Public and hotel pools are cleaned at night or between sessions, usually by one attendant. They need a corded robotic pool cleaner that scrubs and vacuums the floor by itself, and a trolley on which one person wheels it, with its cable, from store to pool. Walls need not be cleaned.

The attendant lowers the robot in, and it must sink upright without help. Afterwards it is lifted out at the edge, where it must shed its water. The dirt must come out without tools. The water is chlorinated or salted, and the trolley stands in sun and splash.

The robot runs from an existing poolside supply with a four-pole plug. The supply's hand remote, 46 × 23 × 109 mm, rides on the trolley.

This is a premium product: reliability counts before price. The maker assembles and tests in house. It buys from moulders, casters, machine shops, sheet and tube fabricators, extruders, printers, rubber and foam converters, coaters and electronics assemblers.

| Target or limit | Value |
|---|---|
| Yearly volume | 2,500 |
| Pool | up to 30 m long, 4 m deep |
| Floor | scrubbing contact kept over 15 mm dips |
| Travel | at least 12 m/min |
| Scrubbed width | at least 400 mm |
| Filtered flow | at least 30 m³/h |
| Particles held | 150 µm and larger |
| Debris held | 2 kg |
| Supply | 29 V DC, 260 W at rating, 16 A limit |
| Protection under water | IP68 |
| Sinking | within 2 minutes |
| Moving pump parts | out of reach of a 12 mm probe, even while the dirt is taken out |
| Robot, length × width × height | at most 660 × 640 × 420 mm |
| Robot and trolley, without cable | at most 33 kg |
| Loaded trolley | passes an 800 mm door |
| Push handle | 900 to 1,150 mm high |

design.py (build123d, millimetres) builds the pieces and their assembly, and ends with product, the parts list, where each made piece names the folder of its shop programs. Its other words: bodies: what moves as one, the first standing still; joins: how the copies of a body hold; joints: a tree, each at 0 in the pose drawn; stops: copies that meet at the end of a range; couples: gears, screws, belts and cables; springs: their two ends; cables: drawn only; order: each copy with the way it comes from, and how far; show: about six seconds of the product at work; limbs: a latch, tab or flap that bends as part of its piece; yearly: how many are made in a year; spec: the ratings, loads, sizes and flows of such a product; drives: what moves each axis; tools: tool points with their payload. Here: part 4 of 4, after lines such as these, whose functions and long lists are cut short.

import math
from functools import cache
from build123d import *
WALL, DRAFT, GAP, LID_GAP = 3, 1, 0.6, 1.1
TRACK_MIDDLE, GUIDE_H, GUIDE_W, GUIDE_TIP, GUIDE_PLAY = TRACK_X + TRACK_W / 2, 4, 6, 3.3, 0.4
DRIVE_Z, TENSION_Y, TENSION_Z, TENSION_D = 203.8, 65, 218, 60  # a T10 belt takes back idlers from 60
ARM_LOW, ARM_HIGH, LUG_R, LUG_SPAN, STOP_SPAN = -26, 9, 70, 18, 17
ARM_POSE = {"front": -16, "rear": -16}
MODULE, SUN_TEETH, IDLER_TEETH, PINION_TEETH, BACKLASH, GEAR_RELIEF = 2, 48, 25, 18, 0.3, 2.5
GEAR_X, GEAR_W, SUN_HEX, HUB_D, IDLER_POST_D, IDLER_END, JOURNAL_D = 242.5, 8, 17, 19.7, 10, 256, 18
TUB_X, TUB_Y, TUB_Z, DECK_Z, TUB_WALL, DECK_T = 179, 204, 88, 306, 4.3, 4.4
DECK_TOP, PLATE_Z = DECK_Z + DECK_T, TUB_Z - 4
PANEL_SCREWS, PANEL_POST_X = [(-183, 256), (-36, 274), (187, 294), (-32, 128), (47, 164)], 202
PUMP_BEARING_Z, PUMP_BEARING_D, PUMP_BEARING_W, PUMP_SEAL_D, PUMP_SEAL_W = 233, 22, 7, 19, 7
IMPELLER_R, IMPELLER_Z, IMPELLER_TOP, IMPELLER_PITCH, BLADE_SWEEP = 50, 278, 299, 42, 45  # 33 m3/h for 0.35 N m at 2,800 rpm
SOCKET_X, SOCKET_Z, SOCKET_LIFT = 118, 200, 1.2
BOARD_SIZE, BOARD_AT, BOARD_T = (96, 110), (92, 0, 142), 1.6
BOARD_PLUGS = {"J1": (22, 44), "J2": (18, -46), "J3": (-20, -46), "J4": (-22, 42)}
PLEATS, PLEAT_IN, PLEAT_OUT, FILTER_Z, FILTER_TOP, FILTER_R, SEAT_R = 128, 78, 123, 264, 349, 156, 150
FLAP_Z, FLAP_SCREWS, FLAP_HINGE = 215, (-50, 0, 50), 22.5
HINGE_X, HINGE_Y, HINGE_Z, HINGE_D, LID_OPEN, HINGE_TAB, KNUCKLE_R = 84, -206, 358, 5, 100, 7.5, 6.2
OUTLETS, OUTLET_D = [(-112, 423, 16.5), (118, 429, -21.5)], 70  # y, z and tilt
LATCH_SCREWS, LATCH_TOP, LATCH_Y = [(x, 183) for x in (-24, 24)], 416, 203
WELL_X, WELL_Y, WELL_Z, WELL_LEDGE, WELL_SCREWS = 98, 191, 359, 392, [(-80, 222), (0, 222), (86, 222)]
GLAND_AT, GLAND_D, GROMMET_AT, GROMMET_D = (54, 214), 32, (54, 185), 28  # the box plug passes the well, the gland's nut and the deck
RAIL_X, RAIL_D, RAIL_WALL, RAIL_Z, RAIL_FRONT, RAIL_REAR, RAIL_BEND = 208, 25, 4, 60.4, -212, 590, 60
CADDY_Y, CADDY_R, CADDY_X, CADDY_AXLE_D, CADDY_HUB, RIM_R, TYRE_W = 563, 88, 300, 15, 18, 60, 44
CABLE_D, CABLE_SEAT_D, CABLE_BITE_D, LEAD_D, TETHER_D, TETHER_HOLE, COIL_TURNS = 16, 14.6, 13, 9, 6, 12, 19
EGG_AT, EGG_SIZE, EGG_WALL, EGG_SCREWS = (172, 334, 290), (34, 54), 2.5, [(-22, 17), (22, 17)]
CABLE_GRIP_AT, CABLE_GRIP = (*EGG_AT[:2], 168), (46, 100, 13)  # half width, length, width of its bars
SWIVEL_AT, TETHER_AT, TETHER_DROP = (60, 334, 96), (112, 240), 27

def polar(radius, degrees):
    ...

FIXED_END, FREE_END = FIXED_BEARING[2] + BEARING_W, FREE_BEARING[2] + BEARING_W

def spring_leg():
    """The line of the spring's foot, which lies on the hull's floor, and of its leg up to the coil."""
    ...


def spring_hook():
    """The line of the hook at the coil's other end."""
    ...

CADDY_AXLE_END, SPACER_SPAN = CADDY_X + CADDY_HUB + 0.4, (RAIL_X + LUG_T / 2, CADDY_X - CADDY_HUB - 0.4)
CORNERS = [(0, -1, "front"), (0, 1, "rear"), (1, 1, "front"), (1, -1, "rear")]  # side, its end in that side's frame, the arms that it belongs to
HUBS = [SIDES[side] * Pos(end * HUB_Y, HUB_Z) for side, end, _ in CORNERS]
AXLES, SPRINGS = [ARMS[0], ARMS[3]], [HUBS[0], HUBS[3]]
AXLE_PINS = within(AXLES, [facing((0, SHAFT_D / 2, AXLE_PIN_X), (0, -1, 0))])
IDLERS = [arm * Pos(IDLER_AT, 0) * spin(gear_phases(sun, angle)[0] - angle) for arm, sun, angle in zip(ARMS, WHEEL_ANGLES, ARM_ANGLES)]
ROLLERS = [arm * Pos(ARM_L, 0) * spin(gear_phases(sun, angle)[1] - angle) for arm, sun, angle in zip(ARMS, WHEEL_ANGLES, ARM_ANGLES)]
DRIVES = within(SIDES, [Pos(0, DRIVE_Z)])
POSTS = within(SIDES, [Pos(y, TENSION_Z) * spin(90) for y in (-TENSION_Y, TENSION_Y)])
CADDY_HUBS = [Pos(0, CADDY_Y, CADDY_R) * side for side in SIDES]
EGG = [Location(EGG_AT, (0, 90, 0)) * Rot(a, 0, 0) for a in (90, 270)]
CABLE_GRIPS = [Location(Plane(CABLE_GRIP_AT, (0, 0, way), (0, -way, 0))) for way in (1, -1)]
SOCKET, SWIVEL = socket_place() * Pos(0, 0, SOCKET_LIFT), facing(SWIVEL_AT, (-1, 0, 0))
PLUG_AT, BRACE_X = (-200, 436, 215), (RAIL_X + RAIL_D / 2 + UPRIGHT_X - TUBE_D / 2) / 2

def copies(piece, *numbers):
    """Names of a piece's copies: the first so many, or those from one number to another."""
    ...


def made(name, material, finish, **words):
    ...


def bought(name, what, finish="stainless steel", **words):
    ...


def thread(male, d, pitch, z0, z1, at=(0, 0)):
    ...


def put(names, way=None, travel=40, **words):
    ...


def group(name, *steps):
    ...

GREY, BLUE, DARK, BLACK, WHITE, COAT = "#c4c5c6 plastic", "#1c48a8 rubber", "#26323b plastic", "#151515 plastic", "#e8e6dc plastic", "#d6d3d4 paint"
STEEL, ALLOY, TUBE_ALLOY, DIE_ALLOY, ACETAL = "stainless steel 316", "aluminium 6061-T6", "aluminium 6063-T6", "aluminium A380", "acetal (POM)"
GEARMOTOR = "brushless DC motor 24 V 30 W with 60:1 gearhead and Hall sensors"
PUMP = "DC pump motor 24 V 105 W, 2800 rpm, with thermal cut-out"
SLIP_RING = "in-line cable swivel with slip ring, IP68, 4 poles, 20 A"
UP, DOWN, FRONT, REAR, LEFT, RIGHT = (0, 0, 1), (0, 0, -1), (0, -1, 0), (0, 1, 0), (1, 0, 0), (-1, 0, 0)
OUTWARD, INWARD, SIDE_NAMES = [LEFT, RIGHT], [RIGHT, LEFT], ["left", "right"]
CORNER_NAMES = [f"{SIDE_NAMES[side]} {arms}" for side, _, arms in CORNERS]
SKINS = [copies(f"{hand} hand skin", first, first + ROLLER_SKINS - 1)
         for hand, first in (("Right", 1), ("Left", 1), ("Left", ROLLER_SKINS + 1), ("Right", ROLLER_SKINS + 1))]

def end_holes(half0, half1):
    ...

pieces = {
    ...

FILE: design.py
    **{name: entry for tube in ("Rail", "Cross tube", "Upright", "Foot", "Wheel spacer", "Lower rod", "Handle", "Hanger", "Upper rod")
       for name, entry in made(tube, TUBE_ALLOY, COAT).items()},
    **made("Splice tube", TUBE_ALLOY, "aluminium"), **made("Gusset", ALLOY, COAT), **made("Brace", ALLOY, COAT), **made("Axle lug", ALLOY, COAT),
    **made("Caddy axle", ALLOY, COAT, threads=end_holes(-CADDY_AXLE_END, CADDY_AXLE_END)),
    **made("Caddy wheel", "PP", "#bdbabd plastic"), **made("Tyre", "foam", "#222222 rubber"), **made("Caddy base", "PP", GREY),
    **made("Handle clamp", "PA6-GF30", BLACK), **made("Remote clip", "PP", "#2b2d2f plastic"),

    **bought("Gearmotor", GEARMOTOR, "black paint", material="steel", grams=700), **bought("Gearmotor shaft", GEARMOTOR, material="steel", grams=13),
    **bought("Pump motor", PUMP, "black paint", material="steel", grams=1850),
    **bought("Pump shaft", PUMP, material=STEEL, grams=37, threads=[thread(False, 4, 0.7, IMPELLER_TOP - 3, IMPELLER_TOP - 15)]),
    **bought("Track", "self-tracking polyurethane timing belt TK10 K6, 1070 x 36, aramid cords, 2 mm yellow coating", "#e2c414 plastic", material="TPU", grams=255),
    **{name: entry for kind, size in (("Fixed", 6803), ("Free", 6802), ("Pump", 608)) for part in ("bearing", "bearing inner")
       for name, entry in bought(f"{kind} {part}", f"BEARING {size}").items()},
    **bought("Drive shaft seal", "NBR lip seal 12 x 22 x 5, stainless spring", "black rubber", material="rubber NBR", grams=3),
    **bought("Pump seal", "NBR twin-lip seal 8 x 19 x 7, stainless spring", "black rubber", material="rubber NBR", grams=3),
    **bought("Carrier seal", "ORING 65x2.5", "black rubber"),
    **bought("Box seal", "NBR O-ring 264 x 3.5", "black rubber", material="rubber NBR", grams=10),
    **bought("Lead grommet", "split cable grommet 9 x 28 x 4.5", "black rubber", material="rubber EPDM", grams=6),
    **bought("Line grommet", "cable grommet 6 x 12 x 4.5", "black rubber", material="rubber EPDM", grams=1),
    **bought("Desiccant", "silica gel sachet 25 g", "#c9a06a paper", material="card", grams=25),
    **bought("Power socket", "IP68 keyed panel socket M20, 4 poles, 20 A", BLACK, material="PA6", grams=25,
             threads=[thread(True, 20, 1.5, 0, -13), thread(True, 20, 1.5, 3, 16)]),
    **bought("Socket gasket", "EPDM sealing washer M20, 20 x 27 x 1.5", "black rubber", material="rubber EPDM", grams=1),
    **bought("Socket nut", "lock nut M20 x 1.5", BLACK, material="PA6", grams=3, threads=[thread(False, 20, 1.5, 0, 4)]),
    **bought("Box plug", "IP68 keyed cable plug, 4 poles, 20 A", BLACK, material="PA6", grams=30, threads=[thread(False, 20, 1.5, 5, 16)]),
    **bought("Supply plug", "IP67 keyed cable plug, 4 poles, 20 A", BLACK, material="PA6", grams=40),
    **bought("Cable gland", "cable gland M32 x 1.5, IP68", BLACK, material="PA6", grams=30, threads=[thread(True, GLAND_D, 1.5, 0, -11)]),
    **bought("Gland nut", "lock nut M32 x 1.5", BLACK, material="PA6", grams=4, threads=[thread(False, GLAND_D, 1.5, 0, 6)]),
    **bought("Swivel", SLIP_RING, "#1f5fb8 plastic", material="PA6", grams=170),
    **bought("Swivel rotor", SLIP_RING, "#1f5fb8 plastic", material="PA6", grams=110),
    **bought("Pleat pack", "pleated polyester filter medium, 100 micron, 9790 cm2", "white fabric", material="fabric", grams=300),
    **bought("Remote", "radio remote control with display and cells", "#2b2d2f plastic", material="ABS", grams=120),
    **bought("Foot cap", "ribbed tube plug 30 x 2", BLACK, material="HDPE", grams=4),
    **bought("Rail cap", "ribbed tube plug 25 x 4", BLACK, material="HDPE", grams=3),
    **bought("Rod cap", "ribbed tube plug 16 x 1.5", GREY, material="HDPE", grams=1),
    **bought("Wheel washer", "A4 mudguard washer 5.3 x 20 x 1.2", material=STEEL, grams=3),
    **bought("Axle washer", "A4 large washer 5.3 x 15 x 1.2, ISO 7093", material=STEEL, grams=1.5),
    **bought("Brush washer", "A4 large washer 4.3 x 12 x 1, ISO 7093", material=STEEL, grams=1),
    **bought("Hinge pin", "A4 grooved pin 5 x 16, ISO 8742", material=STEEL, grams=2.5),
    **bought("Axle pin", "A4 grooved pin 4 x 20, ISO 8745", material=STEEL, grams=2),
    **{name: entry for what, names in {
        "TAPPING 2.9x9.5": ["Board screw"],
        "TAPPING 3.5x13": ["Gearmotor screw", "Flap screw", "Latch screw", "Cable float screw", "Cable grip screw"],
        "TAPPING 3.5x16": ["Box screw", "Grip frame screw"],
        "TAPPING 4.2x13": ["Carrier screw", "Shroud screw", "Duct screw", "Well screw", "Base screw"],
        "TAPPING 4.2x16": ["Bottom plate screw", "Deck screw", "Seat screw", "Cover screw", "Bumper screw", "Panel screw", "Arm screw",
                           "Brush screw", "Pump screw"],
        "ISO7045 M4x12": ["Impeller screw"], "ISO7045 M4x20": ["Drain bolt", "Box bolt"], "ISO7045 M5x16": ["Handle bolt"],
        "ISO7045 M5x12": ["Pulley screw", "Axle screw", "Wheel screw"], "ISO4762 M5x70": ["Tension bolt"],
        "ISO7045 M6x40": ["Upright bolt"], "ISO7045 M6x50": ["Clamp bolt"], "ISO4026 M5x6": ["Set screw"],
        "ISO10511 M4": ["Drain nut", "Box nut"], "ISO7040 M5": ["Handle nut"], "ISO7040 M6": ["Caddy nut"], "DIN6799 12": ["Post clip"],
    }.items() for each_name in names for name, entry in bought(each_name, what, material=STEEL).items()},
}

FRAME_WELDS = [["Cross tube-1", "Rail-1"], *([f"{piece}-{k}", other] for k in (1, 2) for piece, other in (
    ("Brace", "Rail-1"), ("Brace", f"Upright-{k}"), ("Foot", "Rail-1"), ("Axle lug", "Rail-1"),
    ("Axle lug", "Caddy axle-1"), ("Wheel spacer", f"Axle lug-{k}"),
    ("Gusset", "Handle-1"), ("Gusset", "Hanger-1"))), ["Hanger-1", "Handle-1"], ["Upper rod-1", "Handle-1"]]  # TIG

bodies = {
    "chassis": [],
    **{f"{name} pulley": [f"{piece}-{k + 1}" for piece in ("Gearmotor shaft", "Drive shaft", "Set screw", "Drive pulley", "Pulley screw",
                                                           "Fixed bearing inner", "Free bearing inner")]
       for k, name in enumerate(SIDE_NAMES)},
    **{f"tension roller {k}": [f"Tension roller-{k}"] for k in range(1, 5)},
    **{f"{name} arms": [f"Arm axle-{k}", f"Axle pin-{k}", *(f"{piece}-{n}" for piece in ("Arm plate", "Arm cover", "Axle washer", "Axle screw", "Arm screw") for n in (k, k + 2))]
       for k, name in enumerate(ARM_POSE, 1)},
    **{f"{name} wheel": [f"Track wheel-{k}", f"Sun gear-{k}"] for k, name in enumerate(CORNER_NAMES, 1)},
    **{f"{name} idler": [f"Idler gear-{k}"] for k, name in enumerate(CORNER_NAMES, 1)},
    **{f"{name} roller": [f"{piece}-{k}" for piece in ("Roller pinion", "Roller tube", "Roller plug", "Roller hub", "Side brush", "Brush washer",
                                                       "Brush screw", *["Roller rod"] * (k < 3))]
       + SKINS[k - 1] for k, name in enumerate(CORNER_NAMES, 1)},
    "impeller": ["Pump shaft-1", "Pump bearing inner-1", "Impeller-1", "Impeller screw-1"],
    "lid": ["Lid-1", "Outlet duct-1", "Latch-1", *copies("Outlet ring", 2), *copies("Duct screw", 4), *copies("Latch screw", 2)],
    "basket": ["Filter basket-1", "Filter seal-2", "Basket lip-1", *copies("Basket screen", 2), *copies("Inlet gasket", 2), *copies("Inlet flap", 2), *copies("Flap bar", 2),
               *copies("Flap screw", 6)],
    "filter": ["Filter base-1", "Pleat pack-1", "Filter top-1", "Filter seal-1", "Filter lip-1"],
    "cable float": copies("Cable float half", 2) + copies("Cable float core", 2) + copies("Cable float screw", 4),
    "cable grip": copies("Cable grip half", 2) + copies("Cable grip screw", 4) + copies("Grip frame screw", 2),
    "swivel": ["Swivel-1"], "swivel rotor": ["Swivel rotor-1"], "supply plug": ["Supply plug-1"],
    "caddy": [name for piece, count in {
        "Rail": 1, "Cross tube": 1, "Brace": 2, "Upright": 2, "Foot": 2, "Foot cap": 4, "Rail cap": 2, "Axle lug": 2, "Caddy axle": 1,
        "Wheel spacer": 2, "Wheel washer": 2, "Wheel screw": 2,
        "Caddy base": 1, "Base screw": 2, "Splice tube": 2, "Upright bolt": 4, "Caddy nut": 6, "Handle clamp": 2, "Clamp bolt": 2, "Lower rod": 1,
        "Handle": 1, "Hanger": 1,
        "Gusset": 2, "Upper rod": 1, "Rod cap": 1, "Remote clip": 1, "Remote": 1}.items() for name in copies(piece, count)],
    **{f"{name} caddy wheel": [f"Caddy wheel-{k}", f"Tyre-{k}"] for k, name in enumerate(SIDE_NAMES, 1)},
}

joins = [
    *([*pair, "weld"] for pair in FRAME_WELDS),
    *([f"{kind} bearing inner-{k}", f"Drive shaft-{k}", "press"] for kind in ("Fixed", "Free") for k in (1, 2)),
    *([f"Drive shaft seal-{k}", f"Shaft carrier-{(k + 1) // 2}", "press"] for k in range(1, 5)),
    ["Pump bearing-1", "Pump carrier-1", "press"], ["Pump bearing inner-1", "Pump shaft-1", "press"],
    *([seal, "Pump carrier-1", "press"] for seal in copies("Pump seal", 2)),
    *([pin, "Deck-1", "press"] for pin in copies("Hinge pin", 4)),
    *([f"Axle pin-{k}", f"Arm axle-{k}", "press"] for k in (1, 2)),
    *([f"Post clip-{k}", f"Tension post-{k}", "snap"] for k in range(1, 5)),
    ["Lead grommet-1", "Deck-1", "snap"], ["Line grommet-1", "Deck-1", "snap"],
    ["Desiccant-1", "Box base-1", "glue"], *([foam, "Deck-1", "glue"] for foam in copies("Float", 2)),  # these three stick on double-sided tape
    *([outlet, "Lid-1", "glue"] for outlet in copies("Outlet ring", 2)),
    ["Pleat pack-1", "Filter base-1", "glue"], ["Pleat pack-1", "Filter top-1", "glue"], ["Filter seal-1", "Filter top-1", "glue"],
    ["Filter lip-1", "Filter base-1", "glue"],
    *([part, "Filter basket-1", "glue"] for part in ("Filter seal-2", "Basket lip-1", *copies("Basket screen", 2), *copies("Inlet gasket", 2))),
    *([f"Roller {end}-{k}", f"Roller tube-{k}", "glue"] for end in ("plug", "hub") for k in range(1, 5)),
    *([sleeve, f"Roller tube-{k}", "press"] for k, four in enumerate(SKINS, 1) for sleeve in four),
    *([f"Foot cap-{k}", tube, "press"] for k, tube in enumerate(copies("Foot", 2) + copies("Upright", 2), 1)),
    *([cap, "Rail-1", "press"] for cap in copies("Rail cap", 2)),
    *([f"Tyre-{k}", f"Caddy wheel-{k}", "press"] for k in (1, 2)), ["Rod cap-1", "Upper rod-1", "press"],
    ["Remote clip-1", "Handle-1", "snap"], ["Remote-1", "Remote clip-1", "rests"],
]


def hinge(name, on, place, x, moves=None, **words):
    """A hinge about the x axis, through the place's z axis."""
    _, y, z = place.position
    return {"name": name, "type": "hinge", "on": on, "moves": moves or name, "at": [x, round(y, 3), round(z, 3)], "axis": [1, 0, 0], **words}


def arm_range(arms):
    """The arms' travel about +x from where they stand."""
    low, high = ARM_LOW - ARM_POSE[arms], ARM_HIGH - ARM_POSE[arms]
    return [low, high] if arms == "rear" else [-high, -low]


joints = [
    *(hinge(f"{name} drive", "chassis", DRIVES[k], OUTWARD[k][0] * FIXED_END, f"{name} pulley") for k, name in enumerate(SIDE_NAMES)),
    *(hinge(f"tension roller {k + 1}", "chassis", post, OUTWARD[k // 2][0] * TRACK_MIDDLE) for k, post in enumerate(POSTS)),
    *(hinge(f"{arms} arms", "chassis", HUBS[k], 0, range=arm_range(arms), holds_by="load") for k, arms in enumerate(ARM_POSE)),
    *(hinge(f"{name} {part}", f"{CORNERS[k][2]} arms", places[k], OUTWARD[k // 2][0] * x) for k, name in enumerate(CORNER_NAMES)
      for part, places, x in (("wheel", HUBS, TRACK_MIDDLE), ("idler", IDLERS, GEAR_X + GEAR_W / 2), ("roller", ROLLERS, GEAR_X + GEAR_W / 2))),
    {"name": "pump", "type": "hinge", "on": "chassis", "moves": "impeller", "at": [0, 0, PUMP_BEARING_Z], "axis": [0, 0, 1]},
    hinge("lid", "chassis", Pos(0, HINGE_Y, HINGE_Z), 0, range=[0, LID_OPEN], after={"latch": -6}, holds_by="hand"),
    *({"name": name, "type": "slide", "on": on, "moves": name, "at": [0, 0, FILTER_TOP], "axis": [0, 0, 1], "range": [0, travel],
       "comes_out": True, "holds_by": "hand", "after": {"latch": -6, "lid": LID_OPEN}}
      for name, on, travel in (("basket", "chassis", 320), ("filter", "basket", 220))),
    # The robot only stands on the caddy's rails, and is lifted or rolled off them
    {"name": "caddy", "type": "slide", "on": "chassis", "moves": "caddy", "at": [0, 0, RAIL_Z], "axis": [0, 1, 0], "range": [0, 600], "loose": True},
    *({"name": name, "type": "hinge", "on": "chassis", "moves": name, "at": list(at), "axis": [0, 0, 1], "slack": True}
      for name, at in (("cable float", EGG_AT), ("cable grip", CABLE_GRIP_AT))),
    hinge("swivel", "chassis", SWIVEL, SWIVEL_AT[0], slack=True), hinge("swivel rotor", "swivel", SWIVEL, SWIVEL_AT[0] - 70),
    hinge("supply plug", "caddy", Pos(PLUG_AT), PLUG_AT[0], slack=True),
    *(hinge(f"{name} caddy wheel", "caddy", CADDY_HUBS[k], OUTWARD[k][0] * CADDY_X) for k, name in enumerate(SIDE_NAMES)),
]

couples = [
    *({"follows": f"{name} wheel", "drive": f"{SIDE_NAMES[k // 2]} drive", "between": [f"Track wheel-{k + 1}", f"Drive pulley-{k // 2 + 1}"],
       "belt": f"Track-{k // 2 + 1}"}
      for k, name in enumerate(CORNER_NAMES)),
    *({"follows": f"tension roller {k + 1}", "drive": f"{SIDE_NAMES[k // 2]} drive",
       "between": [f"Tension roller-{k + 1}", f"Drive pulley-{k // 2 + 1}"], "belt": f"Track-{k // 2 + 1}", "crossed": True}
      for k in range(4)),
    *({"follows": f"{name} idler", "drive": f"{name} wheel", "ratio": -SUN_TEETH / IDLER_TEETH, "between": [f"Idler gear-{k}", f"Sun gear-{k}"]}
      for k, name in enumerate(CORNER_NAMES, 1)),
    *({"follows": f"{name} roller", "drive": f"{name} idler", "ratio": -IDLER_TEETH / PINION_TEETH,
       "between": [f"Roller pinion-{k}", f"Idler gear-{k}"]} for k, name in enumerate(CORNER_NAMES, 1)),
]


# One turn on the hanger: x, z, heading, how far the loose turns sag there, and how far they sway back
COIL = [(0, 436, 0, 2.1, 0.75), (188, 500, 42, 2.1, 0.55), (274, 665, 88, 0.8, 0.2), (246, 792, 120, 0.1, 0), (138, 847, 166, 0.6, 0),
        (0, 858, 180, 0.7, 0),
        (-138, 846, 194, 0.5, 0), (-244, 792, 240, 0.2, 0), (-264, 645, 272, 1.1, 0.3), (-190, 486, 310, 2.2, 0.7)]


def coil():
    """Ten turns from the back to the front, and nine over them to the back again."""
    points = []
    for turn in range(COIL_TURNS):
        layer, loose = turn // 10, (0, 14, 5, 24, 9, 19, 2)[turn % 7]
        for step, (x, z, heading, sag, sway) in enumerate(COIL):
            y = 222 + 15.5 * abs(turn + step / len(COIL) - 9.3)
            out, way = polar(16 * layer + sag * (14 * layer + loose), heading - 90), polar(1, heading)
            points.append(((round(x + out[0], 1), round(y + sway * (366 - y), 1), round(z + out[1], 1)),
                           (round(way[0], 3), 0, round(way[1], 3)), "caddy"))
    return points


def lead(d, finish, *points):
    """A cable through points (place, direction, body); the body is the chassis where none is named."""
    return {"d": d, "finish": finish, "through": [[(*body, "chassis")[0], list(at), list(way)] for at, way, *body in points]}


def shifted(at, x=0, z=0):
    return at[0] + x, at[1], at[2] + z


def board_plug(name):
    return (BOARD_AT[0] + BOARD_PLUGS[name][0], BOARD_AT[1] + BOARD_PLUGS[name][1], BOARD_AT[2] + BOARD_T + 8), DOWN


PLUG_TAIL, SPLICE = tuple((SOCKET * Pos(0, 0, 42)).position), ((-296, 412, 254), (1, 0.4, -0.7), "caddy")
# Rail: 29 V DC, 16 A, from the poolside supply (its button is the stop, and cuts all drives) through the floating cable (2 x 4 mm2 and a twisted pair),
#   the swivel, the box plug and the socket (20 A each) to J1 of the board (23 A).
#   All drives at rating take 8.9 A, and 26.3 V arrive; all at peak take 14.6 A, and 24.5 V arrive.
#   The board makes 3.3 V, 0.2 A for the controller, the gyroscope, the thermistor and the Hall sensors. Commands come over the pair by RS-485, past a TVS array.
# Left and right gearmotor: 1.6 A, 2.5 A peak, behind a slow 5 A fuse, each from a three-phase bridge with a shunt, by one lead of three phases and five Hall wires (J2, J3).
# Pump motor: 5.5 A, 9.4 A peak, behind a slow 8 A fuse, from a MOSFET with a gate driver, a shunt and its amplifier, an 11 A limit and a freewheel diode,
#   by a twin lead of 1.5 mm2 (J4). There are no brakes.
# The leads in the box lie in service loops, so that they are plugged in with the base 70 mm below its seat.
cables = [
    lead(CABLE_D, BLUE, ((*GLAND_AT, WELL_Z + 20), UP), ((124, 256, 430), (0.8, 0.6, 0)),
         *((shifted(EGG_AT, z=way * EGG_SIZE[1]), DOWN, "cable float") for way in (1, -1)),
         *((shifted(CABLE_GRIP_AT, z=z), DOWN, "cable grip") for z in (27, -27)), (SWIVEL_AT, RIGHT, "swivel")),
    lead(CABLE_D, BLUE, (shifted(SWIVEL_AT, -130), RIGHT, "swivel rotor"), ((-190, 338, 240), UP), ((-120, 360, 385), (1, 0, 0.8), "caddy"),
         *coil()[:-4],
         ((-236, 362, 832), (-1, 0, -0.7), "caddy"), ((-316, 362, 670), (-0.24, 0, -1), "caddy"), ((-346, 364, 490), DOWN, "caddy"),
         ((-330, 392, 315), (0.2, 0.2, -1), "caddy"), SPLICE),
    lead(LEAD_D, BLUE, SPLICE, (PLUG_AT, LEFT, "supply plug")),
    lead(TETHER_D, "black rubber", ((*TETHER_AT, DECK_TOP + 5), DOWN), ((*TETHER_AT, 285), DOWN), ((124, 290, 242), (0.4, 1, -0.15)),
         (shifted(CABLE_GRIP_AT, -TETHER_DROP, CABLE_GRIP[0]), DOWN, "cable grip")),  # the line that takes the pull off the gland
    lead(LEAD_D, BLUE, ((*GLAND_AT, WELL_Z + 20), DOWN), ((*GLAND_AT, WELL_Z - 4), DOWN), ((*GROMMET_AT, DECK_Z + 3), DOWN),
         ((84, 178, 232), (0.7, -0.3, -0.65)), (PLUG_TAIL, FRONT)),
    lead(6, "red plastic", ((SOCKET_X, 52, SOCKET_Z), FRONT), ((96, 32, 206), (-1, 0, 0.5)), ((62, 38, 224), RIGHT), ((44, 46, 204), DOWN),
         ((66, 46, 182), LEFT), ((90, 45, 178), LEFT), board_plug("J1")),
    lead(5, "white plastic", ((60, -22, DRIVE_Z), FRONT), ((78, -40, 210), (1, 0, 0.5)), ((112, -44, 226), LEFT), ((131, -46, 206), DOWN),
         ((120, -46, 178), (-0.6, 0, -1)), board_plug("J2")),
    lead(5, "white plastic", ((-60, -22, DRIVE_Z), FRONT), ((-80, -42, 208), RIGHT), ((-100, -48, 190), DOWN), ((-78, -50, 172), LEFT),
         ((46, -50, 176), LEFT), board_plug("J3")),
    lead(4, "red plastic", ((27, 27, 185), (1, 0.6, 0)), ((42, 40, 202), UP), ((22, 50, 220), RIGHT), ((-10, 52, 198), DOWN), ((20, 52, 174), LEFT),
         ((50, 46, 170), LEFT), board_plug("J4")),
]


def drive_module(k):
    """A gearmotor with its output shaft. The bearings are pressed onto the bare shaft by their inner rings and slide into the carrier; the seals go in last."""
    out, back = OUTWARD[k - 1], INWARD[k - 1]
    bearings = [put([f"{kind} bearing-{k}", f"{kind} bearing inner-{k}"], out, 80) for kind in ("Fixed", "Free")]
    return [group(f"shaft {k}", put(f"Drive shaft-{k}"), *bearings, put(f"Bearing spacer-{k}", back)),
            group(f"drive {k}", put([f"Gearmotor-{k}", f"Gearmotor shaft-{k}"]), put(f"@shaft {k}", out), put(f"Set screw-{k}", (0, out[0], 0)),
                  put(f"Shaft carrier-{k}", out, 100), put(copies("Gearmotor screw", 4 * k - 3, 4 * k), back, 120),
                  *(put(seal, out) for seal in copies("Drive shaft seal", 2 * k - 1, 2 * k)), put(f"Carrier seal-{k}", back, 130))]


def half_roller(k):
    out, back = OUTWARD[(k - 1) // 2], INWARD[(k - 1) // 2]
    return group(f"roller {k}", put(f"Roller tube-{k}"), put(f"Roller plug-{k}", back), *(put(sleeve, out, 240) for sleeve in SKINS[k - 1]),
                 put(f"Roller hub-{k}", out))


def arm(k):
    out = OUTWARD[(k - 1) // 2]
    return [put(f"Arm plate-{k}", out, 60), put(f"Roller pinion-{k}", out, 80), put(f"Sun gear-{k}", out), put(f"Idler gear-{k}", out),
            put(f"Arm cover-{k}", out), put(f"Axle washer-{k}", out),
            put([f"Arm screw-{k}", f"Axle screw-{k}"], out), put(f"Side brush-{k}", out), put(f"Brush washer-{k}", out), put(f"Brush screw-{k}", out)]


def sides(piece, each_side, ways=OUTWARD, travel=60):
    return [put(copies(piece, k * each_side + 1, (k + 1) * each_side), way, travel) for k, way in enumerate(ways)]


DRAIN_WAYS = [(0, way * math.cos(math.radians(DRAFT)), -math.sin(math.radians(DRAFT))) for way in (-1, 1)]
SOCKET_WAY = (0, math.cos(math.radians(DRAFT)), math.sin(math.radians(DRAFT)))
FLOAT_WAYS, GRIP_WAYS, PIN_WAYS = ([tuple(place.z_axis.direction) for place in places] for places in (EGG, CABLE_GRIPS, AXLE_PINS))
against = lambda way: tuple(-v for v in way)
order = [
    *drive_module(1), *drive_module(2),
    group("box base", put("Box base-1"), put("Box seal-1", UP), put("Control board-1", UP), put(copies("Board screw", 4), UP),
          put("Desiccant-1", UP)),
    group("pump", put("Pump carrier-1"), put(["Pump bearing-1", "Pump bearing inner-1"], DOWN), put(["Pump motor-1", "Pump shaft-1"], DOWN, 80),
          put("Pump seal-1", UP, 60), put("Pump seal-2", UP, 60), put("Carrier seal-3", UP, 80)),
    group("motor unit", put("Motor box-1"), put("@pump", DOWN, 180), put(copies("Pump screw", 4), DOWN, 120), put("Socket gasket-1", SOCKET_WAY),
          put("Power socket-1", SOCKET_WAY),
          put("Socket nut-1", path=[[0, -14, -0.25], [0, 0, -90]]), put("@drive 1", LEFT, 130), put("@drive 2", RIGHT, 130),
          *sides("Carrier screw", 4),
          put("@box base", DOWN), put(copies("Box screw", 14), DOWN), put(copies("Box bolt", 2), DOWN), put(copies("Box nut", 2), UP, 15),
          put("Impeller-1", UP), put("Impeller screw-1", UP),
          put("Pump shroud-1", UP, 70),
          put(copies("Shroud screw", 4), UP, 120)),
    group("basket", put("Filter basket-1"), put("Filter seal-2", DOWN, 240), put("Basket lip-1", DOWN, 150),
          put(copies("Inlet gasket", 2), DOWN), put(copies("Basket screen", 2), UP, 240),
          put(copies("Inlet flap", 2), UP, 140), put(copies("Flap bar", 2), UP, 140), put(copies("Flap screw", 6), UP, 150)),
    group("lid", put("Lid-1"), *(put(f"Outlet ring-{k}", (0, -math.sin(math.radians(tilt)), math.cos(math.radians(tilt))))
                                 for k, (_, _, tilt) in enumerate(OUTLETS, 1)),
          put("Outlet duct-1", DOWN, 100), put(copies("Duct screw", 4), DOWN, 70), put("Latch-1", UP, 70), put(copies("Latch screw", 2), UP)),
    group("filter", put("Filter top-1"), put("Filter seal-1", DOWN), put("Pleat pack-1", DOWN), put("Filter base-1", DOWN),
          put("Filter lip-1", DOWN)),
    group("deck", put("Deck-1"),
          put("Front bumper-1", FRONT, 100), put(copies("Handle bolt", 2), FRONT, 70), put(copies("Handle nut", 2), REAR, 15),
          put(copies("Bumper screw", 4), REAR, 20),
          put("Rear trim-1", REAR, 70), put(copies("Handle bolt", 3, 4), REAR, 70), put(copies("Handle nut", 3, 4), FRONT, 15),
          put(copies("Bumper screw", 5, 6), FRONT, 20)),
    *(half_roller(k) for k in range(1, 5)),
    *(group(f"{arms} roller", put(f"Roller rod-{k}"), put(f"@roller {k}", LEFT, 270), put(f"@roller {k + 2}", RIGHT, 270))
      for k, arms in enumerate(ARM_POSE, 1)),
    group("cable float", put("Cable float half-1"), *(put(f"Cable float {part}", FLOAT_WAYS[1]) for part in ("core-1", "core-2", "half-2")),
          *sides("Cable float screw", 2, FLOAT_WAYS)),
    group("cable grip", put("Cable grip half-1"), put("Cable grip half-2", GRIP_WAYS[1]), *sides("Cable grip screw", 2, GRIP_WAYS),
          *sides("Grip frame screw", 1, GRIP_WAYS)),
    group("handle", put("Handle-1"), put("Hanger-1", FRONT), put("Upper rod-1", LEFT, 500), put(copies("Gusset", 2), DOWN)),
    group("clamps", put("Lower rod-1"), *sides("Handle clamp", 1)),
    *(group(f"caddy wheel {k + 1}", put(f"Caddy wheel-{k + 1}"), put(f"Tyre-{k + 1}", way)) for k, way in enumerate(OUTWARD)),
    group("caddy", put("Rail-1"), put("Cross tube-1", REAR, 230), *sides("Brace", 1), *sides("Upright", 1), put(copies("Foot", 2), DOWN),
          put(copies("Axle lug", 2), UP),
          put("Caddy axle-1", LEFT, 560), *sides("Wheel spacer", 1, travel=120), put(copies("Foot cap", 4), DOWN), put(copies("Rail cap", 2), REAR),
          put("@caddy wheel 1", LEFT), put("@caddy wheel 2", RIGHT), *sides("Wheel washer", 1), *sides("Wheel screw", 1),
          put("Caddy base-1", UP, 320), put(copies("Base screw", 2), UP, 120), put(copies("Splice tube", 2), UP, 210),
          put(copies("Upright bolt", 4), FRONT, 60),
          put(copies("Caddy nut", 4), REAR), put("@clamps", UP, 140), put("@handle", UP, 100), put(copies("Clamp bolt", 2), FRONT, 60),
          put(copies("Caddy nut", 5, 6), REAR),
          put("Rod cap-1", LEFT), put("Remote clip-1", REAR), put("Remote-1", UP, 90), put("Supply plug-1", UP)),

    put("Chassis-1"), *sides("Axle bush", 2), put(copies("Arm spring", 2), UP, 220), put(copies("Arm axle", 2), LEFT, 540),
    *sides("Axle pin", 1, PIN_WAYS, 30),  # pressed in over a V-block that stands through the hull's open floor
    *(step for k, way in enumerate(DRAIN_WAYS, 1) for step in (put(f"Drain flap-{k}", way), put(f"Drain cover-{k}", way), put(copies("Drain bolt", 2 * k - 1, 2 * k), way),
                                                                put(copies("Drain nut", 2 * k - 1, 2 * k), against(way), 20))),
    put("Bottom plate-1", DOWN), put(copies("Bottom plate screw", 8), DOWN), put("@motor unit", UP, 200), put(copies("Seat screw", 4), UP, 200),
    put(copies("Post plate", 2), UP, 110), *sides("Tension post", 2), *sides("Tension bolt", 2, travel=80),
    put("@deck", UP, 160), put(copies("Deck screw", 8), UP), put("Line grommet-1", UP),
    # The finished cable comes with its gland on it. Its plug goes down through the well, the loose nut and the deck, and is screwed on through the filter's well.
    group("cable well", put("Cable well-1"), put("Cable gland-1", UP), put("Gland nut-1", DOWN)), put("@cable well", UP, 60), put(copies("Well screw", 3), UP, 60),
    put("Box plug-1", path=[[0, 20, 0.35], [-SOCKET_X, 0, 0], [0, 0, 200]]), put("Lead grommet-1", path=[[0, 0, 20], [0, -15, 0], [0, 0, 100]]),
    put(copies("Float", 2), UP, 80), put("@basket", UP, 260), put("@filter", UP, 130),
    put("@lid", UP, 100), *sides("Hinge pin", 2, travel=30), put("Left top shell-1", UP, 200), put("Right top shell-1", UP, 200),
    put(copies("Cover screw", 2), UP), put(copies("Cover screw", 3, 6), DOWN, 90),
    *sides("Track wheel", 2, travel=80), *sides("Drive pulley", 1), *sides("Pulley screw", 1),
    put(copies("Track", 2), in_place="threaded"),  # laid into the grooves while it is slack; the rollers then draw it taut
    *sides("Tension roller", 2), put(copies("Post clip", 4), UP, 25),
    # The arms go on hanging down, with their springs slack; setting the robot on its tracks winds them, and the side panels' stops keep them so.
    put("@front roller", FRONT, 100), put("@rear roller", REAR, 100), *(step for k in range(1, 5) for step in arm(k)),
    put("Left side panel-1", LEFT, 80), put("Right side panel-1", RIGHT, 80), *sides("Panel screw", len(PANEL_SCREWS), travel=80),
    put("@cable float", REAR), put("@cable grip", REAR), put(["Swivel-1", "Swivel rotor-1"], REAR), put("@caddy", REAR, 700),
]

product = {
    "name": "Robotic pool cleaner on its caddy",
    "yearly": 2500,
    "pieces": pieces,
    "bodies": bodies,
    "joins": joins,
    "joints": joints,
    "couples": couples,
    "springs": [{"copy": f"Arm spring-{k}", "from": ["chassis", list((place * spring_leg()) @ 0)], "to": [f"{arms} arms", list((place * spring_hook()) @ 1)]}
                for k, (arms, place) in enumerate(zip(ARM_POSE, SPRINGS), 1)],
    "limbs": [{"name": "latch", "of": "Latch-1", "box": [[-15, LATCH_Y - 2, WELL_Z - 10], [15, LATCH_Y + 10, 400]], "at": [0, LATCH_Y + 3, 400],
               "axis": [1, 0, 0], "range": [-6, 0]}],
    "stops": [*({"joint": f"{arms} arms", "at": at, "between": [f"Arm cover-{k}", "Left side panel-1"]} for k, arms in enumerate(ARM_POSE, 1)
                for at in arm_range(arms)),
              {"joint": "lid", "at": 0, "between": ["Lid-1", "Cable well-1"]}, {"joint": "lid", "at": LID_OPEN, "between": ["Lid-1", "Hinge pin-2"]}],
    "drives": [*({"joint": f"{name} drive", "by": [f"Gearmotor-{k}", f"Gearmotor shaft-{k}"], "rated": 2.7, "peak": 4.2, "speed": 450}
                 for k, name in enumerate(SIDE_NAMES, 1)),
               {"joint": "pump", "by": ["Pump motor-1", "Pump shaft-1"], "rated": 0.35, "peak": 0.6, "speed": 16800}],
    "tools": [{"on": "Filter basket-1", "at": [0, 0, FLAP_Z], "payload_kg": 2}],  # the dirt in the basket, an estimate
    "cables": cables,
    "order": order,
    "show": [{"move": {"left drive": 900, "right drive": 900, "pump": 2880}, "seconds": 2, "steady": True},
             {"move": {"left drive": 1350, "right drive": 450, "pump": 4320, "front arms": -20, "rear arms": 20}, "seconds": 1, "steady": True},
             {"move": {"left drive": 900, "right drive": 0, "pump": 5760, "front arms": 0, "rear arms": 0}, "seconds": 1, "steady": True},
             {"move": {"latch": -6}, "seconds": 0.3}, {"move": {"lid": LID_OPEN}, "seconds": 1}, {"move": {"basket": 160, "filter": 60}, "seconds": 1}],
    "spec": {"grams": 29900, "volts": 29, "watts": 260, "ip": 68},
}
